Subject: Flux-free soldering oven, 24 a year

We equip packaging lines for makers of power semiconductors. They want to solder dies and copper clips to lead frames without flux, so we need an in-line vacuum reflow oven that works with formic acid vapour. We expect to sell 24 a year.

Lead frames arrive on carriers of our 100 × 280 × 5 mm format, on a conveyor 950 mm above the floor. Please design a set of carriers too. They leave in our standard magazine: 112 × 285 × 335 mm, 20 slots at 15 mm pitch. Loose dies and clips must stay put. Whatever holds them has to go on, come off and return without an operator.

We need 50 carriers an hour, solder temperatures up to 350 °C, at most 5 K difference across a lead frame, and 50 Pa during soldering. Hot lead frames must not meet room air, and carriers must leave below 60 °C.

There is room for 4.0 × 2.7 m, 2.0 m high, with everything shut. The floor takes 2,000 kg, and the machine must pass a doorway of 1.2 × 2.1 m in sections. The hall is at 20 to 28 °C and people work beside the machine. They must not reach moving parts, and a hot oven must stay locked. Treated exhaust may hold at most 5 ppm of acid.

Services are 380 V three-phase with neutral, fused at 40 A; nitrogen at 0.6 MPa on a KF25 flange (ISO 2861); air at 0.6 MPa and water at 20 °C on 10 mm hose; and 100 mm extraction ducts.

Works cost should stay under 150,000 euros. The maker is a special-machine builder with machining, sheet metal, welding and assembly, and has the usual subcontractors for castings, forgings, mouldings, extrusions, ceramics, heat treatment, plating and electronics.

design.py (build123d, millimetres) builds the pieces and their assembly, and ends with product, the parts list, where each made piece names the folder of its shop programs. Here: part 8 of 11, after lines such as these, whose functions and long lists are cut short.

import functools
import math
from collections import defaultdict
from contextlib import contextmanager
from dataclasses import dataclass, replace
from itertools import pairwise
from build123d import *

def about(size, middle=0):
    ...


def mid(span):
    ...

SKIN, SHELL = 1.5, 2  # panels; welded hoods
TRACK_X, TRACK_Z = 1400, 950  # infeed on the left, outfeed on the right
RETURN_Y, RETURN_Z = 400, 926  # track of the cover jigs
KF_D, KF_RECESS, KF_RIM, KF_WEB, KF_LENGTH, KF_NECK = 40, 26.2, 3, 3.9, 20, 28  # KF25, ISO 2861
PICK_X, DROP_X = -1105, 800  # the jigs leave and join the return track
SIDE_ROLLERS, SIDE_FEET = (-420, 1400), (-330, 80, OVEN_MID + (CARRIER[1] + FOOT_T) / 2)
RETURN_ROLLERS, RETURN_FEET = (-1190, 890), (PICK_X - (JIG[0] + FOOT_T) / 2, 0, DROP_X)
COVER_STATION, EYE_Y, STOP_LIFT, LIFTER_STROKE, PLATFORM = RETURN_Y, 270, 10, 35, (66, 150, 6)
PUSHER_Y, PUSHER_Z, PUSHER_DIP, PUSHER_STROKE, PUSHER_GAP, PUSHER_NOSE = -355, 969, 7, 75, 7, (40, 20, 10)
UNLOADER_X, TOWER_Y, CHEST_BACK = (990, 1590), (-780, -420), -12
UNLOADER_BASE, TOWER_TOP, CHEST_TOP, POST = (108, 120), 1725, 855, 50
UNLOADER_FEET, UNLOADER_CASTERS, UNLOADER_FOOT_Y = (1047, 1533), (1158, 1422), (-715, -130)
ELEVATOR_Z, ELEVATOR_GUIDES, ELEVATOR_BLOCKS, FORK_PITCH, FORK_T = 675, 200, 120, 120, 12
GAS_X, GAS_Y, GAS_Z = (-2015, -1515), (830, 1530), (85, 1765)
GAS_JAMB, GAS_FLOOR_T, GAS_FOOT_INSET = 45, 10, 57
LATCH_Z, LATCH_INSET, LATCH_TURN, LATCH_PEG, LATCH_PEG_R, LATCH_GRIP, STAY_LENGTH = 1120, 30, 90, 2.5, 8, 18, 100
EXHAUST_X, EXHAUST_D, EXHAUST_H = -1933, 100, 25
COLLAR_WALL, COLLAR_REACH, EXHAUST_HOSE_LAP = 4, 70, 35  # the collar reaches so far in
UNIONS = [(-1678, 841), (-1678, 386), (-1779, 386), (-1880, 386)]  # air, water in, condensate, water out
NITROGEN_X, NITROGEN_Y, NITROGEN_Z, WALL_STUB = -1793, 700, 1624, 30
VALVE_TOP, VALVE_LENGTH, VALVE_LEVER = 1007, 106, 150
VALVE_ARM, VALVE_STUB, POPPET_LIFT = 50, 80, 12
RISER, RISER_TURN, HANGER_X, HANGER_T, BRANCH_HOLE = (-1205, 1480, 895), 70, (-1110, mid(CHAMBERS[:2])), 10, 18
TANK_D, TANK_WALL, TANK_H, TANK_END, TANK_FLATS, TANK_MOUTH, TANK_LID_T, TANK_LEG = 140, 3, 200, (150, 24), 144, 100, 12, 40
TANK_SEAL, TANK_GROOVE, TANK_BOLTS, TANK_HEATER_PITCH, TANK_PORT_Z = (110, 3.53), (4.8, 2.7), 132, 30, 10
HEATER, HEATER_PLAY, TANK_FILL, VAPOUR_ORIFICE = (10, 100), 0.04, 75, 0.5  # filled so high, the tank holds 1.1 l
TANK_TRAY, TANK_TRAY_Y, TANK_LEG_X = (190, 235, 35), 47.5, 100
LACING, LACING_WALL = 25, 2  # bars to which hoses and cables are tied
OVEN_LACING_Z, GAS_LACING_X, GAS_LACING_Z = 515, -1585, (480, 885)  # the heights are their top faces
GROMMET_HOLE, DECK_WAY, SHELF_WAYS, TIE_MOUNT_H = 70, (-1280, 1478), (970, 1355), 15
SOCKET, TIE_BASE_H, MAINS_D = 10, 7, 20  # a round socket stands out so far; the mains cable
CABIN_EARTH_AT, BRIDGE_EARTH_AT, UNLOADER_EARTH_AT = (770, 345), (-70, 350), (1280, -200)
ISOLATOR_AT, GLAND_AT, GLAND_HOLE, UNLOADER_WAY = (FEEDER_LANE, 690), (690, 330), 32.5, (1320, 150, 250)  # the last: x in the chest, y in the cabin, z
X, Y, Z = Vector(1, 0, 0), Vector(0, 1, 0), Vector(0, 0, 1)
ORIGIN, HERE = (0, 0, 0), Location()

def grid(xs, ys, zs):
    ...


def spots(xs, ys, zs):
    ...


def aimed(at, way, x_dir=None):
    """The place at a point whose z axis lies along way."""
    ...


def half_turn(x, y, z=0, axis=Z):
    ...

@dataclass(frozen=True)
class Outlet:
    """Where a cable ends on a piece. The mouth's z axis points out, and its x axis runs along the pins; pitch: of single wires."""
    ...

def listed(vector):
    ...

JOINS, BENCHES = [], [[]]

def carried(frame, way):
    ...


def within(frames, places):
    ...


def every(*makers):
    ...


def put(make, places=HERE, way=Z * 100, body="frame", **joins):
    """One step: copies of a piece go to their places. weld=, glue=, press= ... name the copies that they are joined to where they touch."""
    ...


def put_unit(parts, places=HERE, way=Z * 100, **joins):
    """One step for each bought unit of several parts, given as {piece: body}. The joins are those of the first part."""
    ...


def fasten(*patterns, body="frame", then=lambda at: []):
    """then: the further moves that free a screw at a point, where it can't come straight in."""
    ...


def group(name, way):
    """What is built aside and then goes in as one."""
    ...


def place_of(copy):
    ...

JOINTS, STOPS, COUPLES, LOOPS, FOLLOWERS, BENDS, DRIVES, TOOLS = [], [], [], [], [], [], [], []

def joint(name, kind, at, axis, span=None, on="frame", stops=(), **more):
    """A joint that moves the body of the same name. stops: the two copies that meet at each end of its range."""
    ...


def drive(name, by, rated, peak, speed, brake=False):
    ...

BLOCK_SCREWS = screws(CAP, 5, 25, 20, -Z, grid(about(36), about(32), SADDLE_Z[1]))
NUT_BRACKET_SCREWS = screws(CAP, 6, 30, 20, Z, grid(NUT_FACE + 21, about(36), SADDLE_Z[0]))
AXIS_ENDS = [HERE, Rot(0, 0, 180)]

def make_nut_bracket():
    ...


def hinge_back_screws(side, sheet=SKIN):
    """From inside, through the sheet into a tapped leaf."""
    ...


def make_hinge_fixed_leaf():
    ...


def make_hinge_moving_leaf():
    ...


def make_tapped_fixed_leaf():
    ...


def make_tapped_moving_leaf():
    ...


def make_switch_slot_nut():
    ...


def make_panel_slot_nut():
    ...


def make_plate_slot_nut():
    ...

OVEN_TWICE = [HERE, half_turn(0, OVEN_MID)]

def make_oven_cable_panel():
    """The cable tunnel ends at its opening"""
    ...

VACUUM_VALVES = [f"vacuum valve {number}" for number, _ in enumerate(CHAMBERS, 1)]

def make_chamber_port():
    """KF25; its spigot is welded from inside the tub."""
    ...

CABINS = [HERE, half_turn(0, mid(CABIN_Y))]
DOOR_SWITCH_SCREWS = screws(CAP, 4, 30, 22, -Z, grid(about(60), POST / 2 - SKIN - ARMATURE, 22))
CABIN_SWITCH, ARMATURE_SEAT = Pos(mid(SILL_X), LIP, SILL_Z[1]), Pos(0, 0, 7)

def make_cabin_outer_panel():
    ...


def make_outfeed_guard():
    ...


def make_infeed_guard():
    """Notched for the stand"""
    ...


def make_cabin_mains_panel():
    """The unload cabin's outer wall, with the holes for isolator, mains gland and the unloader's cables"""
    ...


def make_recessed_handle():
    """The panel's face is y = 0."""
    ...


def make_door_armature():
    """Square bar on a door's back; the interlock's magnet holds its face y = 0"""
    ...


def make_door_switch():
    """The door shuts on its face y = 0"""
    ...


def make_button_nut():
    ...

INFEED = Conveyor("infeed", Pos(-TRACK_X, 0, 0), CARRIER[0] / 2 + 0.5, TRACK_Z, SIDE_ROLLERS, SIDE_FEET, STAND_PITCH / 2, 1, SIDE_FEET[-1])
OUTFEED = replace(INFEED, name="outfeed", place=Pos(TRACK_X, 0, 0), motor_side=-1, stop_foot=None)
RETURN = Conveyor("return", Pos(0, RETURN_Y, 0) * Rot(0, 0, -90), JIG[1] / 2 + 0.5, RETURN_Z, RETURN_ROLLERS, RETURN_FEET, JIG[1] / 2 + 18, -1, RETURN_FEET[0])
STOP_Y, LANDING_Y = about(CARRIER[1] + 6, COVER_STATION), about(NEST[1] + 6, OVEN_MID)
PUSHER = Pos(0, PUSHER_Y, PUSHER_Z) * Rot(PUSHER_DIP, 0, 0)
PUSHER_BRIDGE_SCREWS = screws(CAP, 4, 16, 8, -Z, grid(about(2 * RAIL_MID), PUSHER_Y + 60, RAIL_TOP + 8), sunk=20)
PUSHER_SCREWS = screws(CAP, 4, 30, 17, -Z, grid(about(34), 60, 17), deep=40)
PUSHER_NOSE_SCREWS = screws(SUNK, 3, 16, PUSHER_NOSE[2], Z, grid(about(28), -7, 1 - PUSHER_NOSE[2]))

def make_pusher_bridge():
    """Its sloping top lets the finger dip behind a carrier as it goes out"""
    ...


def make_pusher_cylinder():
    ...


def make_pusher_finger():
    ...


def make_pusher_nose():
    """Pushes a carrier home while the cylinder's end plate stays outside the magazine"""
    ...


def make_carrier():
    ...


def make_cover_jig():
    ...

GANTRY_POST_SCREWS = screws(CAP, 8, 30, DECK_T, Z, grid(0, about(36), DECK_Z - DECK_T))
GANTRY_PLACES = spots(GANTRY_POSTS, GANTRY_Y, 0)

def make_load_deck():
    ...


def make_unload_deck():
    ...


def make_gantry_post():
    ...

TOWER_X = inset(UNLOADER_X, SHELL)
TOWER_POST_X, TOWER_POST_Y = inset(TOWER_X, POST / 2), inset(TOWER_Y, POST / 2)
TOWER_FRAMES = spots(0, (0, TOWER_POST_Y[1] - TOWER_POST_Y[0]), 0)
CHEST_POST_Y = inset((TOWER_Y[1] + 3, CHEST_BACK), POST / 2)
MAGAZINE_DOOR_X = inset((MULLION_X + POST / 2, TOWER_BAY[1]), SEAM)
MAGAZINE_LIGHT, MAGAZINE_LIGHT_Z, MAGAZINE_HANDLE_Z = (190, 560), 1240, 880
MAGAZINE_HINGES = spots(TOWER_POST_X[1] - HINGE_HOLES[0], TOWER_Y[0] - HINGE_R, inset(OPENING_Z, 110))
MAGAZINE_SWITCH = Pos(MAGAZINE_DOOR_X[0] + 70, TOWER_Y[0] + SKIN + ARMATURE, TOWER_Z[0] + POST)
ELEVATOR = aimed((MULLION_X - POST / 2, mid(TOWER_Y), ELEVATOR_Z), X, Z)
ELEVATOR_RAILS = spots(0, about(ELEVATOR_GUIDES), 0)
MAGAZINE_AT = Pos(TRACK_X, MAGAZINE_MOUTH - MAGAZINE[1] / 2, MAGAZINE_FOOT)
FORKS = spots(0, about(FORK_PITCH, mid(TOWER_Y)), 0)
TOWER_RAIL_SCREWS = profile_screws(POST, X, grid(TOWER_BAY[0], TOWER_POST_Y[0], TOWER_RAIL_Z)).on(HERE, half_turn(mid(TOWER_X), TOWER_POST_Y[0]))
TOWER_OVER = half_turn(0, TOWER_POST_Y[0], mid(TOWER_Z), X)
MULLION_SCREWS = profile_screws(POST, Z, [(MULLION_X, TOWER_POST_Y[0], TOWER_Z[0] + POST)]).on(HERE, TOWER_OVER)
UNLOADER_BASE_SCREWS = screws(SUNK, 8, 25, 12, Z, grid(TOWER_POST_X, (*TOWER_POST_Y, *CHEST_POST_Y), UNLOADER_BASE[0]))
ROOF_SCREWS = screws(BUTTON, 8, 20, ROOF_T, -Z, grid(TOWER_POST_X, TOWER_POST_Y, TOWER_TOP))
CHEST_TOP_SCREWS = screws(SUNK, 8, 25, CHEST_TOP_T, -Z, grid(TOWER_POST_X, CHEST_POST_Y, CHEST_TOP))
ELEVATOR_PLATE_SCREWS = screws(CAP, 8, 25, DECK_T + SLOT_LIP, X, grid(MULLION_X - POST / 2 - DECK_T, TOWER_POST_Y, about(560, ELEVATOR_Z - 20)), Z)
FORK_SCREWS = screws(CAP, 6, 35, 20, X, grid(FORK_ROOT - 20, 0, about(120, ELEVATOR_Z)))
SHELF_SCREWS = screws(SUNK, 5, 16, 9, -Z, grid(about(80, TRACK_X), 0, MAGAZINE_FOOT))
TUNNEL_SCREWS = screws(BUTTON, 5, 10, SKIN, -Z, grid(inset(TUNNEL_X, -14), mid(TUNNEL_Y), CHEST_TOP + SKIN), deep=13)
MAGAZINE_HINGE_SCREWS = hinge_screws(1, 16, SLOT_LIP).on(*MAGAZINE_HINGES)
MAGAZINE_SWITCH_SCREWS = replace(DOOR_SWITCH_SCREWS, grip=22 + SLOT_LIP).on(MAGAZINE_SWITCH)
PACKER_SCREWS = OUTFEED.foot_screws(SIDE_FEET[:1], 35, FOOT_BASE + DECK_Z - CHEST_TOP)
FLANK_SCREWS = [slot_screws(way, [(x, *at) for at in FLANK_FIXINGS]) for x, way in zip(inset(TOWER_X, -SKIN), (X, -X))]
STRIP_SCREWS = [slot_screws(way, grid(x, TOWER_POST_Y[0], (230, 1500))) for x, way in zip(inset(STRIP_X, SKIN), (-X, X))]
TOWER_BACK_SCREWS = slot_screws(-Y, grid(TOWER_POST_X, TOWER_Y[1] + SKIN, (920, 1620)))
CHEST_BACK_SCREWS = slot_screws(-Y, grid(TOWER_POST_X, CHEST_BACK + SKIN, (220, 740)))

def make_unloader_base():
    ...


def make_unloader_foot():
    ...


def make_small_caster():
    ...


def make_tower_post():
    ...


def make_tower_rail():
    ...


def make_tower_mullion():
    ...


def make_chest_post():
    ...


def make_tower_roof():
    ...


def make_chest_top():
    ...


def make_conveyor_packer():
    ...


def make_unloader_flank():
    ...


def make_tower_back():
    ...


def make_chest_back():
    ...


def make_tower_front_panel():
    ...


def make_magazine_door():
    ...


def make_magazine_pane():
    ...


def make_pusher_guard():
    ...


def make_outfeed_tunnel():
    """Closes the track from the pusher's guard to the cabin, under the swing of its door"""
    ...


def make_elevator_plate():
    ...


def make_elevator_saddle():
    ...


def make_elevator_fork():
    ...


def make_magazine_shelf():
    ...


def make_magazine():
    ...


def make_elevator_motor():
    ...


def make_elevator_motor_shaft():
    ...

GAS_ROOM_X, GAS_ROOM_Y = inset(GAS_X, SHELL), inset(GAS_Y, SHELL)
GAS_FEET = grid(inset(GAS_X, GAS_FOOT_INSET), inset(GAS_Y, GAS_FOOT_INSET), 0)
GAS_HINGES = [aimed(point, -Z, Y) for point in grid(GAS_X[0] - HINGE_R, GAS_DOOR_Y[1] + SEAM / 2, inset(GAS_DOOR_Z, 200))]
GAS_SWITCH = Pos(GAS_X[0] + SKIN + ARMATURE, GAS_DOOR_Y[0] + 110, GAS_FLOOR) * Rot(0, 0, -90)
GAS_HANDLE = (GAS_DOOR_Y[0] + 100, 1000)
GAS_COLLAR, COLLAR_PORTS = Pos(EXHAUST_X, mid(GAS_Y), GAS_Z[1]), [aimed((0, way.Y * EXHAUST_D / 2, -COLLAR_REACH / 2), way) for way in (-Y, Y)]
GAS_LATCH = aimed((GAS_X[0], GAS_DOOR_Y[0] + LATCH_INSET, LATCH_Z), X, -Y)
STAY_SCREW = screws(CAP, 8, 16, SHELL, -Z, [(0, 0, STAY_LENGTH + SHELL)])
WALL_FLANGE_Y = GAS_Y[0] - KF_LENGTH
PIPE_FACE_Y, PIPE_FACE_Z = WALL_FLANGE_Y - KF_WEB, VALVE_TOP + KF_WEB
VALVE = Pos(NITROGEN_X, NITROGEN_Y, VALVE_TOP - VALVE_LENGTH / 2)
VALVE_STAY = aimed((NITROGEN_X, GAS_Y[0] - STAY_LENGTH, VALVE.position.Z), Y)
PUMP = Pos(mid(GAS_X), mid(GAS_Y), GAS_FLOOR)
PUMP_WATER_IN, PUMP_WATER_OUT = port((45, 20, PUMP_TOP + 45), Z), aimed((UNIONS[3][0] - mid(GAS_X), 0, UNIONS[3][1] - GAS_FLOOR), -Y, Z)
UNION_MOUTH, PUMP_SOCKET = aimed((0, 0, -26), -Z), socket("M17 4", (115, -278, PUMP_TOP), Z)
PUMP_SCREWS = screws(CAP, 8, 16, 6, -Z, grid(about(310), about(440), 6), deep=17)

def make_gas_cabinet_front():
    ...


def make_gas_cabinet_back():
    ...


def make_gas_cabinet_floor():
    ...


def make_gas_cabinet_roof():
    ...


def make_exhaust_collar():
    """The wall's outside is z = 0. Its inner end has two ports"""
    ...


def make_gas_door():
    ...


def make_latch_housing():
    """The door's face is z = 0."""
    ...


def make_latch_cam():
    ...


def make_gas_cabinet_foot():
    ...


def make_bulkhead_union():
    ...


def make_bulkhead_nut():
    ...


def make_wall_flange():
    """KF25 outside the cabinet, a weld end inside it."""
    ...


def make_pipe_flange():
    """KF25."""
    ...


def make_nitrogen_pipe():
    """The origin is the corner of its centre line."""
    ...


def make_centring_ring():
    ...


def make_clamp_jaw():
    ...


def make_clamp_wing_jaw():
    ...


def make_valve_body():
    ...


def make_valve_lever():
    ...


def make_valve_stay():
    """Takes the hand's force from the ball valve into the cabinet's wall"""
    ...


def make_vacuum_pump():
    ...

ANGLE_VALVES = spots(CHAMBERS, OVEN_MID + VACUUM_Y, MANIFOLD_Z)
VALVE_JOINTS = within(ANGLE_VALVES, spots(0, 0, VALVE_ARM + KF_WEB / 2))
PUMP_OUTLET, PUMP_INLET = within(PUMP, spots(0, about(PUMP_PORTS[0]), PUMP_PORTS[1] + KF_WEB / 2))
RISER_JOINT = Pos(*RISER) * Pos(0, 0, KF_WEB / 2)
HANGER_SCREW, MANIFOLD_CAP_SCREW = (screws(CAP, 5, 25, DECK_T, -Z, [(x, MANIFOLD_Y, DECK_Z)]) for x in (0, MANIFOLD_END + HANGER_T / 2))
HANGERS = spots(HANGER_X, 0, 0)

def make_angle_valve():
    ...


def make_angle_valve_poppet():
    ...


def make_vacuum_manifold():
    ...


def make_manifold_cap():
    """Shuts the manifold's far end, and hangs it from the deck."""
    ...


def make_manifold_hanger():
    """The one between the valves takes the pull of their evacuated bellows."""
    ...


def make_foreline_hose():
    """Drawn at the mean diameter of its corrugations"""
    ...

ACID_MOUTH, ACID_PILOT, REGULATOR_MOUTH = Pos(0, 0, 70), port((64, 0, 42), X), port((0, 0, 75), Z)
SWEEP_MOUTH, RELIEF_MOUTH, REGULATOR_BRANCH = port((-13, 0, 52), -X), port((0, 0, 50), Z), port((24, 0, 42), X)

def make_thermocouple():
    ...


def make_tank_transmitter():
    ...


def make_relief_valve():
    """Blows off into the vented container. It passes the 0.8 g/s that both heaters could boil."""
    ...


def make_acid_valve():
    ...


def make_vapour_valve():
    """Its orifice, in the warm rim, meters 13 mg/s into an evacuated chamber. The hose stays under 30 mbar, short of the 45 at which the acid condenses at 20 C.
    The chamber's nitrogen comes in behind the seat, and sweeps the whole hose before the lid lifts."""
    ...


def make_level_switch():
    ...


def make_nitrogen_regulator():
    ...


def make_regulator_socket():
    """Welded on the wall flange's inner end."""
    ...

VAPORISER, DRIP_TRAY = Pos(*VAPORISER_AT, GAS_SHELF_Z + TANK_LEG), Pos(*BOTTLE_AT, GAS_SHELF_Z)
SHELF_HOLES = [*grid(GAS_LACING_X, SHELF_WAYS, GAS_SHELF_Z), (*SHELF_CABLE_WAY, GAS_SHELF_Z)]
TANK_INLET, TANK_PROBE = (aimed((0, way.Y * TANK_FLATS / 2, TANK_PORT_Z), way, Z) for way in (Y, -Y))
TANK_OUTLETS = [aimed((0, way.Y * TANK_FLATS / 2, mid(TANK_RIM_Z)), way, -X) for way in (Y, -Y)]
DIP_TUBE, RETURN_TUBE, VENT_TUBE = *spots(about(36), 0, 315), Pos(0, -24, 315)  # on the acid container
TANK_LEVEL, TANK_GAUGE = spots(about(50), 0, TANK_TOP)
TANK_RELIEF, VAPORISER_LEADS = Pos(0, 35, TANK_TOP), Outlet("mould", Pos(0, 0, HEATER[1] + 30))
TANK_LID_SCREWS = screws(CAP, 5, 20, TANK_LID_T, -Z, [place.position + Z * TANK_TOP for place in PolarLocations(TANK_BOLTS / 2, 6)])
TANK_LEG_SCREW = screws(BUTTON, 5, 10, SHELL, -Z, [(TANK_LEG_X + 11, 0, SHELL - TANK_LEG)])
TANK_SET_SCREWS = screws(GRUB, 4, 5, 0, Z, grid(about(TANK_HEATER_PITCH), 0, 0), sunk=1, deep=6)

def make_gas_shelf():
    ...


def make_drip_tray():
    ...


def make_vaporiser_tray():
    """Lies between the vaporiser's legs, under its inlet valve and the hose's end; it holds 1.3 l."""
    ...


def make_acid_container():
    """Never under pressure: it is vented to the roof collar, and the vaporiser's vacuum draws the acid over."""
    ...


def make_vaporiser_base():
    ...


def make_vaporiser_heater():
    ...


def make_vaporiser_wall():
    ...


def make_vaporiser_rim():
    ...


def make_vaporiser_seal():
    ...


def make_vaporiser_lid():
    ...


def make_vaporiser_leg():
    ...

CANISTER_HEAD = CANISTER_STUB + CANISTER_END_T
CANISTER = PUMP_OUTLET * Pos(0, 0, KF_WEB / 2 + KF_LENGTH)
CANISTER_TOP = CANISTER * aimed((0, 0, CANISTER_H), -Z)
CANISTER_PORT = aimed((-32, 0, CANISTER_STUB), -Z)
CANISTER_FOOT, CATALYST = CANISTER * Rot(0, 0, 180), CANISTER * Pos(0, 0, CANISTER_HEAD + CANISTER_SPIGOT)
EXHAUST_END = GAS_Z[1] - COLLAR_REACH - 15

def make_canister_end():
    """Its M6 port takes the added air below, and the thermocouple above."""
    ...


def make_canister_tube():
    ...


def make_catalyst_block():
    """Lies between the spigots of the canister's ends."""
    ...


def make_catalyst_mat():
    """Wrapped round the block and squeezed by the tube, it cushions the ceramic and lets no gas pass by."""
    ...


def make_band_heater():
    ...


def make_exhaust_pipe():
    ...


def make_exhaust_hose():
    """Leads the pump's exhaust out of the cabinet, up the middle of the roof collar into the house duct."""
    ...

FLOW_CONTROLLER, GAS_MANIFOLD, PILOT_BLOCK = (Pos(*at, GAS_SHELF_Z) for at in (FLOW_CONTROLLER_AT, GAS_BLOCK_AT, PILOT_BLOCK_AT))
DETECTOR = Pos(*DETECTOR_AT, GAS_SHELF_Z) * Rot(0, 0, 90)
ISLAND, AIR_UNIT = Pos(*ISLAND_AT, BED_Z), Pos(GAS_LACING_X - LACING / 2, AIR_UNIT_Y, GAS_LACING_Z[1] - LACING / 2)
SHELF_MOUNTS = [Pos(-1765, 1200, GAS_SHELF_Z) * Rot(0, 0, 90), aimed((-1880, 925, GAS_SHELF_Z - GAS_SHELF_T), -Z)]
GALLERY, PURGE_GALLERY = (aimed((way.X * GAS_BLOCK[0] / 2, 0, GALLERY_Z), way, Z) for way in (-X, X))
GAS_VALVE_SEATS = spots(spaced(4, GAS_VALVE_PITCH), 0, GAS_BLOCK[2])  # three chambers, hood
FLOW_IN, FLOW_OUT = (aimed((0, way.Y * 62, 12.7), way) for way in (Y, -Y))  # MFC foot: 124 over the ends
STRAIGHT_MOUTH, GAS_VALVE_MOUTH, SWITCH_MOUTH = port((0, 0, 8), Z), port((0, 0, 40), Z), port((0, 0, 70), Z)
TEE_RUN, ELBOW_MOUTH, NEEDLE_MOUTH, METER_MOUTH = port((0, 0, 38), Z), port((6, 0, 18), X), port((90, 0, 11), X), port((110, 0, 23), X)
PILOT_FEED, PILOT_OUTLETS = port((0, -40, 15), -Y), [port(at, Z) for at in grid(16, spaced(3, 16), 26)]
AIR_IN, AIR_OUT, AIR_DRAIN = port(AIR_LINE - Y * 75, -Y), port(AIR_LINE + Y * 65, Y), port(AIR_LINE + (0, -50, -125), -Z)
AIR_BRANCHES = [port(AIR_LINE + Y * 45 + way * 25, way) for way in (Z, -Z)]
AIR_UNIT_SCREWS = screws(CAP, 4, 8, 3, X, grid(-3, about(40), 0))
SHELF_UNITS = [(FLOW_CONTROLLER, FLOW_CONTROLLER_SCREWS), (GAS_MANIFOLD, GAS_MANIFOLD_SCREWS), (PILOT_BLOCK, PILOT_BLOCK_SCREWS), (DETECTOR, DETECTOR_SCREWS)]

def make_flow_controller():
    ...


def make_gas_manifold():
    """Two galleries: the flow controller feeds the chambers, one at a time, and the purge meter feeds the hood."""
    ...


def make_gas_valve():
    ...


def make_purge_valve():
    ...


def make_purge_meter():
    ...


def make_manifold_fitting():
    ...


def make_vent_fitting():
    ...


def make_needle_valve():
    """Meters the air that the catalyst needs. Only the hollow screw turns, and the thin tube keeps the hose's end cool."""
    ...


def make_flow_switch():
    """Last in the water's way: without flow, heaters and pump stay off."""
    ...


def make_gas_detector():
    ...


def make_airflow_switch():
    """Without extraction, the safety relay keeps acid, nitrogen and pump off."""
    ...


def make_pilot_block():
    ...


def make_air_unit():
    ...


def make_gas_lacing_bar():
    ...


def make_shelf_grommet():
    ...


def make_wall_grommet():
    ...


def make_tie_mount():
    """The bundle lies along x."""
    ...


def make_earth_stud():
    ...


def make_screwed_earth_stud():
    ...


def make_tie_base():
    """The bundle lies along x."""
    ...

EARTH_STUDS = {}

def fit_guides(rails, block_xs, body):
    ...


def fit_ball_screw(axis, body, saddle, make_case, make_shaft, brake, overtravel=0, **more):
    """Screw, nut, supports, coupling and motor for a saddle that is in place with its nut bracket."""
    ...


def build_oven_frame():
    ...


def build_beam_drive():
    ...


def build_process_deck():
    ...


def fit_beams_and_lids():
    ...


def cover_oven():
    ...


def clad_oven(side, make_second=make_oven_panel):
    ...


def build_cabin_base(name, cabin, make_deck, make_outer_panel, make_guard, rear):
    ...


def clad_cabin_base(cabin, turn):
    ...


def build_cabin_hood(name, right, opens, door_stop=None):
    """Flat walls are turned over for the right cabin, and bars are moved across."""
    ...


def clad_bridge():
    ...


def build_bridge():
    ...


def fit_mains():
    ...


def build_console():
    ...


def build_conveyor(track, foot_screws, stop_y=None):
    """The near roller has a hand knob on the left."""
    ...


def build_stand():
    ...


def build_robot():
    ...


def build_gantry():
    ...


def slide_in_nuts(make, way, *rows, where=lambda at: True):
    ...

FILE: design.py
def build_unloader():
    door, lift = "magazine door", "elevator"
    with group("unloader", -Y * 300):
        put(make_unloader_base)
        put(make_unloader_foot, spots(UNLOADER_FEET, UNLOADER_FOOT_Y, 0), -Z * 30)
        put(make_small_caster, [at * Rot(0, 0, 90) for at in spots(UNLOADER_CASTERS, UNLOADER_FOOT_Y, 0)], -Z * 30)
        for frame, y, side in zip(TOWER_FRAMES, TOWER_POST_Y, ("front", "rear")):
            with group(f"tower {side} frame", Y * 420):
                put(make_tower_rail, frame)
                put(make_tower_mullion, frame)
                if side == "front":
                    slide_in_nuts(make_switch_slot_nut, X * 320, MAGAZINE_SWITCH_SCREWS)
                    slide_in_nuts(make_panel_slot_nut, Z * 1500, STRIP_SCREWS[1], where=lambda at: at.Z < ELEVATOR_Z)
                slide_in_nuts(make_plate_slot_nut, Z * 1400, ELEVATOR_PLATE_SCREWS, where=lambda at: abs(at.Y - y) < 1)
                if side == "front":
                    slide_in_nuts(make_panel_slot_nut, Z * 300, STRIP_SCREWS[1], where=lambda at: at.Z > ELEVATOR_Z)
                put(make_tower_rail, frame * TOWER_OVER)
                with group(f"tower {side} post", -X * 50):
                    put(make_tower_post, frame)
                    if side == "front":
                        slide_in_nuts(make_panel_slot_nut, Z * 1600, STRIP_SCREWS[0])
                put(make_tower_post, frame * half_turn(mid(TOWER_X), TOWER_POST_Y[0]), X * 50)
                fasten(MULLION_SCREWS.on(frame), TOWER_RAIL_SCREWS.on(frame))
            if side == "front":
                put(make_tower_front_panel, HERE, -Y * 60)
                fasten(*STRIP_SCREWS)
                build_elevator(lift)
        fasten(ELEVATOR_PLATE_SCREWS, then=lambda at: [Y * (mid(TOWER_Y) - at.Y) / 2, -X * 250])
        EARTH_STUDS["unloader"], = put(make_screwed_earth_stud, aimed((*UNLOADER_EARTH_AT, UNLOADER_BASE[1]), Z, Y), Z * 30)
        put(make_chest_post, spots((0, TOWER_POST_X[1] - TOWER_POST_X[0]), (0, CHEST_POST_Y[1] - CHEST_POST_Y[0]), 0))
        slide_in_nuts(make_panel_slot_nut, Z * 1600, *FLANK_SCREWS, TOWER_BACK_SCREWS, CHEST_BACK_SCREWS, MAGAZINE_HINGE_SCREWS)
        put(make_tower_roof)
        put(make_chest_top)
        put(make_conveyor_packer)
        with group("chest back", Y * 30):
            back = put(make_chest_back)
            put(make_wall_grommet, aimed((UNLOADER_WAY[0], CHEST_BACK + SKIN, UNLOADER_WAY[2]), Y), Y * 20, snap=back)
        put(make_unloader_flank, HERE, -X * 30)
        put(make_unloader_flank, Pos(TOWER_X[1] - TOWER_X[0] + SKIN, 0, 0), X * 30)
        switch = put(make_door_switch, MAGAZINE_SWITCH, -Y * 60)
        fasten(UNLOADER_BASE_SCREWS, ROOF_SCREWS, CHEST_TOP_SCREWS, CHEST_BACK_SCREWS, *FLANK_SCREWS, MAGAZINE_SWITCH_SCREWS)
        put(make_magazine, MAGAZINE_AT, [Z * 10, -Y * 400], lift, rests=["Magazine shelf-1"])
        with group(door, -Y * 60):
            leaf = put(make_magazine_door, body=door)
            put(make_magazine_pane, aimed((mid(MAGAZINE_DOOR_X), TOWER_Y[0] + SKIN, MAGAZINE_LIGHT_Z), Y), Y * 30, door, glue=leaf)
            put(make_recessed_handle, Pos(mid(MAGAZINE_DOOR_X) - 60, TOWER_Y[0], MAGAZINE_HANDLE_Z), -Y * 30, door, snap=leaf)
            armature = put(make_door_armature, MAGAZINE_SWITCH * ARMATURE_SEAT, Y * 30, door, glue=leaf)
            fixed, moving = put_unit({make_hinge_fixed_leaf: "frame", make_hinge_moving_leaf: door}, MAGAZINE_HINGES, -Y * 30)
            fasten(hinge_back_screws(-1).on(*MAGAZINE_HINGES), body=door)
        fasten(MAGAZINE_HINGE_SCREWS)
    # The interlock's permanent magnet keeps the door shut, also without power
    joint(door, "hinge", MAGAZINE_HINGES[0].position, Z, [0, 186], stops=[armature + switch, [fixed[0], moving[0]]], holds_by="hand")

def build_elevator(body):
    blocks = within(ELEVATOR, spots(about(ELEVATOR_BLOCKS), about(ELEVATOR_GUIDES), 0))
    with group("elevator", Y * 400):
        put(make_elevator_plate, ELEVATOR)
        fit_guides(within(ELEVATOR, ELEVATOR_RAILS), about(ELEVATOR_BLOCKS), body)
        with group("elevator carriage", X * 150):
            saddle = put(make_elevator_saddle, ELEVATOR, body=body)
            put(make_nut_bracket, ELEVATOR, X * 50, body)
            put(make_elevator_fork, FORKS, X * 50, body)
            shelf = put(make_magazine_shelf, body=body)
            fasten(NUT_BRACKET_SCREWS.on(ELEVATOR), FORK_SCREWS.on(*FORKS), SHELF_SCREWS.on(*FORKS), body=body)
        fasten(BLOCK_SCREWS.on(*blocks), body=body)
        fit_ball_screw(ELEVATOR, body, saddle, make_elevator_motor, make_elevator_motor_shaft, True)
    TOOLS.append({"on": shelf[0], "at": listed(MAGAZINE_AT.position), "payload_kg": 20})


def clamp_flanges(place, flanges, *then, aside=30):
    """The two jaws hang together and swing shut on their hinge; here they come in from either side"""
    for make, side in ((make_clamp_jaw, -1), (make_clamp_wing_jaw, 1)):
        put(make, place, [carried(place, X * aside * side), *then], clamp=flanges)


def build_gas_cabinet():
    door, latch, lever = "gas door", "gas latch", "nitrogen valve"
    with group("gas cabinet", -X * 300):
        floor = put(make_gas_cabinet_floor)
        front = put(make_gas_cabinet_front, HERE, -Y * 400, weld=floor)
        roof = put(make_gas_cabinet_roof, HERE, weld=front)
        shelf = put(make_gas_shelf, HERE, Y * 750, weld=front)
        bars = put(make_gas_lacing_bar, spots(0, 0, [z - GAS_LACING_Z[1] for z in GAS_LACING_Z]), Y * 750, weld=front)
        put(make_gas_cabinet_back, HERE, Y * 400, weld=floor + front + roof + shelf + bars)
        EARTH_STUDS["gas"], = put(make_earth_stud, aimed((GAS_LACING_X - LACING / 2, GAS_Y[0] + 30, GAS_LACING_Z[0] - LACING / 2), -X, Z), [-X * 30, Y * 60, -X * 450], weld=bars)
        put(make_exhaust_collar, GAS_COLLAR, weld=roof)
        for make, seat in zip((make_airflow_switch, make_vent_fitting), within(GAS_COLLAR, COLLAR_PORTS)):
            put(make, seat, [carried(seat, Z * 40), -X * 200])
        wall_flange = put(make_wall_flange, aimed((NITROGEN_X, WALL_FLANGE_Y, NITROGEN_Z), Y), -Y * 60, weld=front)
        inner_end = aimed((NITROGEN_X, GAS_Y[0] + WALL_STUB, NITROGEN_Z), Y)
        put(make_regulator_socket, inner_end, [Y * 60, -X * 400], weld=wall_flange)
        put(make_nitrogen_regulator, inner_end * Pos(0, 0, KF_LENGTH), [Y * 60, -X * 400])
        put(make_gas_cabinet_foot, [Pos(*at) for at in GAS_FEET], -Z * 40)
        put(make_bulkhead_union, [aimed((x, GAS_Y[0], z), -Y) for x, z in UNIONS], -Y * 40)
        put(make_bulkhead_nut, [aimed((x, GAS_ROOM_Y[0], z), Y) for x, z in UNIONS], [Y * 80, -X * 400])
        switch = put(make_door_switch, GAS_SWITCH, -X * 60)
        put(make_vacuum_pump, PUMP, [Z * 25, -X * 500])
        put(make_flow_switch, PUMP * PUMP_WATER_OUT, [-Y * 20, -X * 300])
        fasten(PUMP_SCREWS.on(PUMP), DOOR_SWITCH_SCREWS.on(GAS_SWITCH), then=lambda at: [Z * 360, -X * 500])
        upper = aimed((NITROGEN_X, mid((WALL_FLANGE_Y, PIPE_FACE_Y)), NITROGEN_Z), -Y) * Rot(0, 0, -10)
        lower = Pos(NITROGEN_X, NITROGEN_Y, mid((VALVE_TOP, PIPE_FACE_Z))) * Rot(0, 0, -120)
        put(make_centring_ring, upper, -Y * 20)
        with group("nitrogen pipe", -Y * 30):
            pipe = put(make_nitrogen_pipe, Pos(NITROGEN_X, NITROGEN_Y, NITROGEN_Z))
            head = put(make_pipe_flange, aimed((NITROGEN_X, PIPE_FACE_Y, NITROGEN_Z), -Y), Y * 20, weld=pipe)
            foot = put(make_pipe_flange, Pos(NITROGEN_X, NITROGEN_Y, PIPE_FACE_Z), -Z * 20, weld=pipe)
        clamp_flanges(upper, wall_flange + head)
        put(make_centring_ring, lower, -Z * 20)
        with group(lever, -Z * 30):
            valve, handle = put_unit({make_valve_body: "frame", make_valve_lever: lever}, VALVE)
            put(make_valve_stay, VALVE_STAY, Y * 20)
        clamp_flanges(lower, foot + valve)
        fasten(STAY_SCREW.on(VALVE_STAY), then=lambda at: [Y * 80, -X * 400])
        put(make_shelf_grommet, [Pos(*at) for at in SHELF_HOLES], [Z * 20, -X * 500], snap=shelf)
        for mount in SHELF_MOUNTS:
            put(make_tie_mount, mount, [carried(mount, Z * 45), -X * 400])
        put(make_air_unit, AIR_UNIT, -X * 500)
        fasten(AIR_UNIT_SCREWS.on(AIR_UNIT))
        build_vaporiser()
        fit_gas_controls()
        build_exhaust()
    fit_foreline()
    with group(door, [Y * 20, -X * 60]):
        leaf = put(make_gas_door, body=door)
        put(make_recessed_handle, Pos(GAS_X[0], *GAS_HANDLE) * Rot(0, 0, -90), -X * 30, door, snap=leaf)
        armature = put(make_door_armature, GAS_SWITCH * ARMATURE_SEAT, X * 30, door, glue=leaf)
        housing = put(make_latch_housing, GAS_LATCH, -X * 30, door)
        put(make_button_nut, GAS_LATCH * Pos(0, 0, SKIN), X * 30, door)
        cam = put(make_latch_cam, GAS_LATCH, X * 40, latch)
        fixed, moving = put_unit({make_tapped_fixed_leaf: "frame", make_tapped_moving_leaf: door}, GAS_HINGES, -X * 30)
        fasten(hinge_back_screws(-1).on(*GAS_HINGES), body=door)
    BENCHES[-1][-1]["turn"] = {"at": [GAS_X[0] + LATCH_GRIP, GAS_Y[0] + GAS_JAMB, 0], "axis": listed(Z), "angle": 3}  # its cam is hooked behind the jamb
    fasten(hinge_back_screws(1, SHELL).on(*GAS_HINGES))
    joint(door, "hinge", GAS_HINGES[0].position, -Z, [0, 186], stops=[armature + switch, [fixed[0], moving[0]]], holds_by="hand", after={latch: LATCH_TURN})
    joint(latch, "hinge", GAS_LATCH.position, X, [0, LATCH_TURN], on=door, stops=[housing + cam] * 2, holds_by=housing + cam)
    joint(lever, "hinge", VALVE.position, -Y, [0, 90], stops=[valve + handle] * 2, holds_by=valve + handle)


def build_manifold():
    with group("vacuum manifold", [-Z * 115, -X * 2000]):
        pipe = put(make_vacuum_manifold)
        put(make_manifold_hanger, HANGERS, X * 1600, weld=pipe)
        put(make_manifold_cap, HERE, X * 20, weld=pipe)
        put(make_pipe_flange, aimed(RISER, -Z), weld=pipe)
        for name, place in zip(VACUUM_VALVES, ANGLE_VALVES):
            case, poppet = put_unit({make_angle_valve: "frame", make_angle_valve_poppet: name}, place, -Y * 40, weld=pipe)
            joint(name, "slide", place.position, -Y, [0, POPPET_LIFT], stops=[case + poppet] * 2)
            drive(name, case + poppet, 300, 400, 60)  # 40 bore at 0.5 MPa, less the spring
    put(make_centring_ring, VALVE_JOINTS)


def couple_manifold():
    for place, flange, valve in zip(VALVE_JOINTS, every(make_chamber_port), every(make_angle_valve)):
        clamp_flanges(place * Rot(0, 0, 180), [flange, valve], -Z * 120, Y * 450, aside=70)
    fasten(HANGER_SCREW.on(*HANGERS), MANIFOLD_CAP_SCREW)


def build_vaporiser():
    put(make_vaporiser_tray, VAPORISER * Pos(0, TANK_TRAY_Y, -TANK_LEG), [Z * 30, -X * 600], rests=every(make_gas_shelf))
    with group("vaporiser", [Z * 45, -X * 600]):
        base = put(make_vaporiser_base, VAPORISER)
        wall = put(make_vaporiser_wall, VAPORISER * Pos(0, 0, TANK_END[1]), weld=base)
        put(make_vaporiser_rim, VAPORISER, weld=wall)
        put(make_vaporiser_leg, within(VAPORISER, AXIS_ENDS), -Z * 30, weld=base)
        put(make_vaporiser_seal, VAPORISER)
        put(make_vaporiser_lid, VAPORISER)
        put(make_vaporiser_heater, [VAPORISER * aimed(tip, -Y) for tip in grid(about(TANK_HEATER_PITCH), HEATER[1] / 2, TANK_PORT_Z)], -Y * 150)
        fasten(TANK_LID_SCREWS.on(VAPORISER))
        fasten(TANK_SET_SCREWS.on(VAPORISER), then=lambda at: [-Z * TANK_LEG])
        put(make_level_switch, VAPORISER * TANK_LEVEL, Z * 250)
        put(make_tank_transmitter, VAPORISER * TANK_GAUGE)
        put(make_relief_valve, VAPORISER * TANK_RELIEF)
        put(make_thermocouple, VAPORISER * TANK_PROBE, -Y * 30)
        put(make_acid_valve, VAPORISER * TANK_INLET, Y * 30)
        for seat in within(VAPORISER, TANK_OUTLETS):
            put(make_vapour_valve, seat, carried(seat, Z * 30))
    fasten(TANK_LEG_SCREW.on(*within(VAPORISER, AXIS_ENDS)), then=lambda at: [Z * 400, -X * 600])
    tray = put(make_drip_tray, DRIP_TRAY, [Z * 5, -X * 400], rests=every(make_gas_shelf))
    put(make_acid_container, DRIP_TRAY * Pos(0, 0, 3), [Z * 120, -X * 400], rests=tray)


def fit_gas_controls():
    put(make_gas_detector, DETECTOR, [Z * 400, -Y * 60, -X * 450])
    with group("gas valves", [Z * 20, Y * 40, -X * 450]):
        put(make_gas_manifold, GAS_MANIFOLD)
        put(make_manifold_fitting, GAS_MANIFOLD * GALLERY, -X * 20)
        put(make_purge_meter, GAS_MANIFOLD * PURGE_GALLERY, X * 20)
        put(make_gas_valve, within(GAS_MANIFOLD, GAS_VALVE_SEATS[:-1]), Z * 20)
        put(make_purge_valve, GAS_MANIFOLD * GAS_VALVE_SEATS[-1], Z * 20)
    put(make_pilot_block, PILOT_BLOCK, [Z * 20, -X * 300])
    put(make_flow_controller, FLOW_CONTROLLER, [Z * 20, -X * 200])
    below, *above, behind = [row.on(place) for place, row in SHELF_UNITS]
    fasten(below, then=lambda at: [-Z * 40, -X * 200])
    fasten(*above, then=lambda at: [Z * 340, Y * (NITROGEN_Y + 330 - at.Y), -X * 450])
    fasten(behind, then=lambda at: [Z * 400, -Y * 60, -X * 450])


def build_exhaust():
    put(make_centring_ring, [PUMP_OUTLET, PUMP_INLET], [Z * 20, -X * 400])
    with group("catalyst canister", [Z * 10, -X * 500]):
        flange = put(make_pipe_flange, CANISTER * Pos(0, 0, -KF_LENGTH))
        foot = put(make_canister_end, CANISTER_FOOT, weld=flange)
        tube = put(make_canister_tube, CANISTER * Pos(0, 0, CANISTER_HEAD), weld=foot)
        with group("catalyst", Z * 200):
            honeycomb = put(make_catalyst_block, CATALYST)
            put(make_catalyst_mat, CATALYST, Z * 150, press=honeycomb + tube)
        head = put(make_canister_end, CANISTER_TOP, weld=tube)
        pipe = put(make_exhaust_pipe, weld=head)
        put(make_band_heater, CATALYST, -Z * 200, clamp=tube)
        put(make_thermocouple, CANISTER_TOP * CANISTER_PORT, [Z * 20, -X * 100])
        put(make_needle_valve, CANISTER_FOOT * CANISTER_PORT * Rot(0, 0, 90), [-Z * 8, X * 100])
    clamp_flanges(PUMP_OUTLET * Rot(0, 0, 90), flange + every(make_vacuum_pump), -X * 400)
    put(make_exhaust_hose, Pos(EXHAUST_X, mid(GAS_Y), EXHAUST_END - EXHAUST_HOSE_LAP), Z * 160, clamp=pipe)


def fit_foreline():
    put(make_centring_ring, RISER_JOINT, Z * 400)
    hose = put(make_foreline_hose, way="threaded")
    clamp_flanges(RISER_JOINT * Rot(0, 0, 90), hose + every(make_pipe_flange), Z * 40, Y * 200)
    clamp_flanges(PUMP_INLET * Rot(0, 0, 90), hose + every(make_vacuum_pump), -X * 400)


def build_line():
    build_oven_frame()
    build_beam_drive()
    build_process_deck()
    clad_oven(OVEN_TWICE[0], make_oven_cable_panel)
    build_cabin_base("load", CABINS[0], make_load_deck, make_cabin_outer_panel, make_infeed_guard, 1)
    build_cabin_base("unload", CABINS[1], make_unload_deck, make_cabin_mains_panel, make_outfeed_guard, 0)
    build_bridge()
    fit_mains()
    back = build_conveyor(RETURN, [RETURN.foot_screws(RETURN_FEET, 18)])
    put(make_gantry_post, GANTRY_PLACES)
    fasten(GANTRY_POST_SCREWS.on(*GANTRY_PLACES), then=lambda at: [-Z * 250, -Y * 700])
    clad_cabin_base(CABINS[1], 1)
    on_stand = build_stand()
    build_unloader()
    infeed = build_conveyor(INFEED, [on_stand, INFEED.foot_screws(SIDE_FEET[2:])], STOP_Y[1])
    outfeed = build_conveyor(OUTFEED, [PACKER_SCREWS, OUTFEED.foot_screws(SIDE_FEET[2:])], STOP_Y[0])
    put(make_carrier, spots(about(2 * TRACK_X), COVER_STATION, TRACK_Z), rests=infeed + outfeed)
    put(make_cover_jig, spots((PICK_X, 0), RETURN_Y, RETURN_Z), rests=back)
    build_pusher()
    build_robot()
    build_gantry()
    fit_beams_and_lids()
    build_gas_cabinet()
    clad_oven(OVEN_TWICE[1])
    cover_oven()
    build_console()
    clad_bridge()
    clad_cabin_base(CABINS[0], 0)
    build_cabin_hood("load", 0, 90)
    build_cabin_hood("unload", 1, 40.4, ["Tower back-1"])


def build_pusher():
    place = OUTFEED.place
    put(make_pusher_bridge, place)
    fasten(PUSHER_BRIDGE_SCREWS.on(place))
    with group("pusher", Z * 100):
        case, finger = put_unit({make_pusher_cylinder: "frame", make_pusher_finger: "pusher"}, place * PUSHER)
        put(make_pusher_nose, place * PUSHER, carried(PUSHER, -Z * 20), "pusher")
        fasten(PUSHER_NOSE_SCREWS.on(place * PUSHER), body="pusher")
    fasten(PUSHER_SCREWS.on(place * PUSHER))
    put(make_tower_back, HERE, Z * 900)
    fasten(TOWER_BACK_SCREWS)
    with group("pusher guard", Z * 200):
        guard = put(make_pusher_guard)
        put(make_outfeed_tunnel, HERE, Y * 30, weld=guard)
    fasten(TUNNEL_SCREWS)
    joint("pusher", "slide", (place * PUSHER).position, carried(PUSHER, -Y), [0, PUSHER_STROKE], stops=[case + finger] * 2)
    drive("pusher", case + finger, 75, 78, 150)


# ==== Hoses and cables ====
HARNESSES = {}
AIR_4, AIR_6, AIR_10, WATER_10 = ("PU hose 4x2.5", 4), ("PU hose 6x4", 6), ("PU hose 10x7", 10), ("PU water hose 10x7", 10)
GAS_6, GAS_8 = ("PFA hose 6x4", 6), ("PFA hose 8x6", 8)
PLUG_LENGTH = {"ferrule": 5, "weld": 1, "M8": 30, "M12 power": 46, "M12": 40, "M17": 52, "RJ45": 22, "HDMI": 30, "barrel": 24, "D-sub": 34, "pluggable": 10, "ring": 11}
SLACK = 1.02
CORE_COLOURS, NET_COLOURS = ("brown", "white", "red", "black", "grey", "pink", "violet", "orange"), {"PE": "green-yellow", "N": "blue", "0V": "blue"}


def fitted_with(name):
    """The number and name of the main step that brings a copy or a group into the line."""
    def brings(step):
        return any(map(brings, step["steps"])) if "group" in step else name in step["put"]

    number, first = next((number, step) for number, step in enumerate(BENCHES[0]) if brings(step))
    return (number + 1, f"@{first['group']}") if "group" in first else (number, name)


class Harness:
    """Hoses, cables or wires that are cut, bundled and fitted as one."""

    def __init__(self, name, after="Foreline hose-1"):
        self.name, self.after = name, after
        self.ends, self.tips, self.holds, self.nets = {}, {}, {}, defaultdict(list)
        self.runs, self.cables, self.wires = [], [], []
        HARNESSES[name] = self

    def waits_for(self, copy):
        """What isn't at hand when the harness is laid is plugged or tied as soon as both are in the line."""
        steps = fitted_with(copy), fitted_with(self.after)
        return {"after": max(steps)[1]} if steps[0][0] != steps[1][0] and max(steps)[1] != self.after else {}

    def end(self, name, copy, outlet, exit=None):
        """outlet: on the copy's piece; a bare place is the mouth of a hose fitting. exit: the way out of an angled plug."""
        outlet = outlet if isinstance(outlet, Outlet) else Outlet("fitting", outlet)
        place = place_of(copy) * outlet.mouth
        at, out = place.position, carried(place, Z)
        reach = next((length for kind, length in PLUG_LENGTH.items() if outlet.by.startswith(kind)), 0)
        self.tips[name] = (at + out * (reach / 2) + exit * (0.7 * reach), exit) if exit else (at + out * reach, out)
        words = {"row": outlet.by != "fitting" and listed(out.cross(exit) if exit else carried(place, X)), "pitch": outlet.pitch, "exit": exit and listed(exit),
                 "keyed": outlet.by.startswith(("M", "pluggable")) and "numbered sleeve", **self.waits_for(copy)}
        self.ends[name] = {"on": copy, "by": outlet.by, "at": listed(at), "out": listed(out), **{key: value for key, value in words.items() if value}}
        return name

    def board_end(self, ref, by, at, way, exit=None):
        self.end(ref, "Interface board-1", Outlet(by, aimed(at, way)), exit)
        self.ends[ref] = {"board": "Interface board-1", "ref": ref, **{key: self.ends[ref][key] for key in ("out", "exit", "keyed") if key in self.ends[ref]}}
        return ref

    def hose(self, size, start, finish, **more):
        """A hose or a ready-made cable. Each end is (name, copy, outlet)."""
        self.cables.append({"kind": size[0], "d": size[1], "from": self.end(*start), "to": self.end(*finish), **more})

    def cable(self, kind, d, start, finish, nets, amps):
        """nets: by the start's pins, with a dash for a free one; at the finish they take the next free pins."""
        cores = []
        for pin, net in enumerate(nets.split(), 1):
            if net != "-":
                self.nets[finish].append(net)
                cores.append([net, str(pin), str(len(self.nets[finish])), NET_COLOURS.get(net.split("_")[0], CORE_COLOURS[pin - 1]), 0 if net == "PE" else amps])
        self.cables.append({"kind": f"{len(cores)}x{kind}", "d": d, "from": start, "to": finish, "cores": cores})

    def wire(self, nets, size, colour, amps, *ends):
        """Single wires from end to end; the wires of one net share a terminal."""
        for net in nets.split():
            for name in ends:
                self.nets[name] += [net] * (net not in self.nets[name])
            pins = [f"{name}.{self.nets[name].index(net) + 1}" for name in ends]
            self.wires += [[net, *pair, f"{size} {NET_COLOURS.get(net.split('_')[0], colour)}", 0 if net == "PE" else amps] for pair in zip(pins, pins[1:])]

    def tie(self, name, copy, seat, along, up=Z):
        """The bundle lies on the copy at seat."""
        self.holds[name] = ({"tie": copy, **self.waits_for(copy)}, Vector(seat), along, up)
        return name

    def tie_to_mount(self, name, place):
        mounts = ((make_tie_mount, TIE_MOUNT_H), (make_tie_base, TIE_BASE_H))
        copy, height = next((copy, height) for make, height in mounts for copy in every(make) if place_of(copy).position == place.position)
        return self.tie(name, copy, (place * Pos(0, 0, height)).position, carried(place, X), carried(place, Z))

    def fork(self, name, at, along, **more):
        self.holds[name] = (more, Vector(at), Vector(along).normalized(), Vector())
        return name

    def run(self, *via, **more):
        """Ends and holds in turn, with the points of the way between them. A number is a free length other than that of the way."""
        names = [k for k, item in enumerate(via) if isinstance(item, str)]
        for first, last in zip(names, names[1:]):
            between = via[first + 1:last]
            length = sum(item for item in between if isinstance(item, (int, float)))
            self.runs.append((via[first], via[last], length, [Vector(item) for item in between if isinstance(item, (tuple, Vector))], more))

    def passed(self, start, finish, before=None):
        """The ends and holds on the way from one end to another."""
        if start == finish:
            return [start]
        for first, last, *_ in self.runs:
            onto = {first: last, last: first}.get(start)
            if onto and onto != before and (rest := self.passed(onto, finish, start)):
                return [start, *rest]
        return []

    def entry(self):
        ways = [(cable["d"], self.passed(cable["from"], cable["to"])) for cable in self.cables]
        ways += [(1.75 * math.sqrt(float(size.split()[0])) + 0.5, self.passed(*[pin.split(".")[0] for pin in pins])) for _, *pins, size, _ in self.wires]

        def bundle(*names):
            """What passes these places, the thickest first, and half its width."""
            sizes = sorted((d for d, way in ways if set(names) <= set(way)), reverse=True)
            return sizes, max(0.6 * math.hypot(*sizes), sum(sizes[:2]) / 2)

        centres = {name: seat + up * round(bundle(name)[1], 1) for name, (_, seat, _, up) in self.holds.items()}
        centres |= {name: tip for name, (tip, _) in self.tips.items()}

        def heading(name, toward):
            if name in self.tips:
                return self.tips[name][1]
            along = self.holds[name][2]
            return along if along.dot(toward - centres[name]) > 0 else -along

        runs = []
        for first, last, length, points, more in self.runs:
            way = [centres[first], *points, centres[last]]
            sizes, half = bundle(first, last)
            if "dressed" in more:
                legs = [b - a for a, b in pairwise(way)]
                turns = [math.radians(a.get_angle(b)) for a, b in pairwise(legs)]
                length = sum(leg.length for leg in legs) - max(1.5 * sizes[0], 1.4 * half) * sum(2 * math.tan(turn / 2) - turn for turn in turns)
            else:
                length = length or SLACK * Edge.make_spline(way, [heading(first, way[1]), -heading(last, way[-2])]).length
                more = {"cover": "braid", **more} if len(sizes) > 3 and length > 200 else more
            runs.append({"via": [first, math.ceil(length), *map(listed, points), last], **more})
        holds = {name: {**words, "at": listed(centres[name]), "along": listed(along)} for name, (words, _, along, _) in self.holds.items()}
        return {"name": self.name, "after": self.after, "ends": self.ends, "holds": holds, "runs": runs, "cables": self.cables, "wires": self.wires}


def single_hose(name, size, start, finish, *way, **when):
    """Each end is (copy, mouth)."""
    line = Harness(name, **when)
    line.hose(size, ("in", *start), ("out", *finish))
    line.run("in", *way, "out")


def lay_cabinet_hoses():
    single_hose("Nitrogen feed", GAS_8, ("Nitrogen regulator-1", REGULATOR_MOUTH), ("Flow controller-1", FLOW_IN), 775, (-1793, 1110, 1590), (-1880, 1200, 1350), (-1920, 1215, 1110))
    single_hose("Metered nitrogen", GAS_8, ("Flow controller-1", FLOW_OUT), ("Manifold fitting-1", STRAIGHT_MOUTH), 195, (-1915, 900, 1063))
    single_hose("Purge feed", GAS_8, ("Nitrogen regulator-1", REGULATOR_BRANCH), ("Purge meter-1", METER_MOUTH), (-1660, 900, 1530))
    single_hose("Rear sweep", GAS_6, ("Gas valve-1", GAS_VALVE_MOUTH), ("Vapour valve-1", SWEEP_MOUTH), (-1765, 905, 1360), (-1570, 1060, 1430), (-1548, 1220, 1370))
    single_hose("Front sweep", GAS_6, ("Gas valve-2", GAS_VALVE_MOUTH), ("Vapour valve-2", SWEEP_MOUTH), (-1740, 890, 1290), (-1600, 930, 1365), (-1550, 995, 1338))
    single_hose("Relief", GAS_6, ("Relief valve-1", RELIEF_MOUTH), ("Acid container-1", RETURN_TUBE), (-1680, 1220, 1505), (-1800, 1320, 1490))
    single_hose("Container vent", GAS_6, ("Acid container-1", VENT_TUBE), ("Vent fitting-1", STRAIGHT_MOUTH), (-1915, 1335, 1650))
    single_hose("Liquid acid", GAS_6, ("Acid container-1", DIP_TUBE), ("Acid valve-1", ACID_MOUTH), 585, (-1820, 1385, 1440), (-1710, 1400, 1330), (-1655, 1360, 1130))
    single_hose("Dosing pilot", AIR_4, ("Pilot block-1", PILOT_OUTLETS[2]), ("Acid valve-1", ACID_PILOT), 325, (-1760, 1215, 1210), (-1665, 1260, 1235))
    single_hose("Rear vapour pilot", AIR_4, ("Pilot block-1", PILOT_OUTLETS[1]), ("Vapour valve-1", ACID_PILOT), 305, (-1780, 1220, 1280))
    single_hose("Front vapour pilot", AIR_4, ("Pilot block-1", PILOT_OUTLETS[0]), ("Vapour valve-2", ACID_PILOT), 300, (-1780, 1070, 1280))
    single_hose("Air feed", AIR_10, ("Bulkhead union-1", UNION_MOUTH), ("Air unit-1", AIR_IN), 200)
    single_hose("Condensate", AIR_10, ("Air unit-1", AIR_DRAIN), ("Bulkhead union-3", UNION_MOUTH), 450, (-1645, 1030, 560), (-1700, 905, 500), (-1775, 900, 440))
    single_hose("Catalyst air", GAS_6, ("Air unit-1", AIR_BRANCHES[1]), ("Needle valve-1", NEEDLE_MOUTH), (-1660, 1172, 580), (-1715, 1150, 470))
    single_hose("Water out", WATER_10, ("Flow switch-1", SWITCH_MOUTH), ("Bulkhead union-4", UNION_MOUTH), 245)
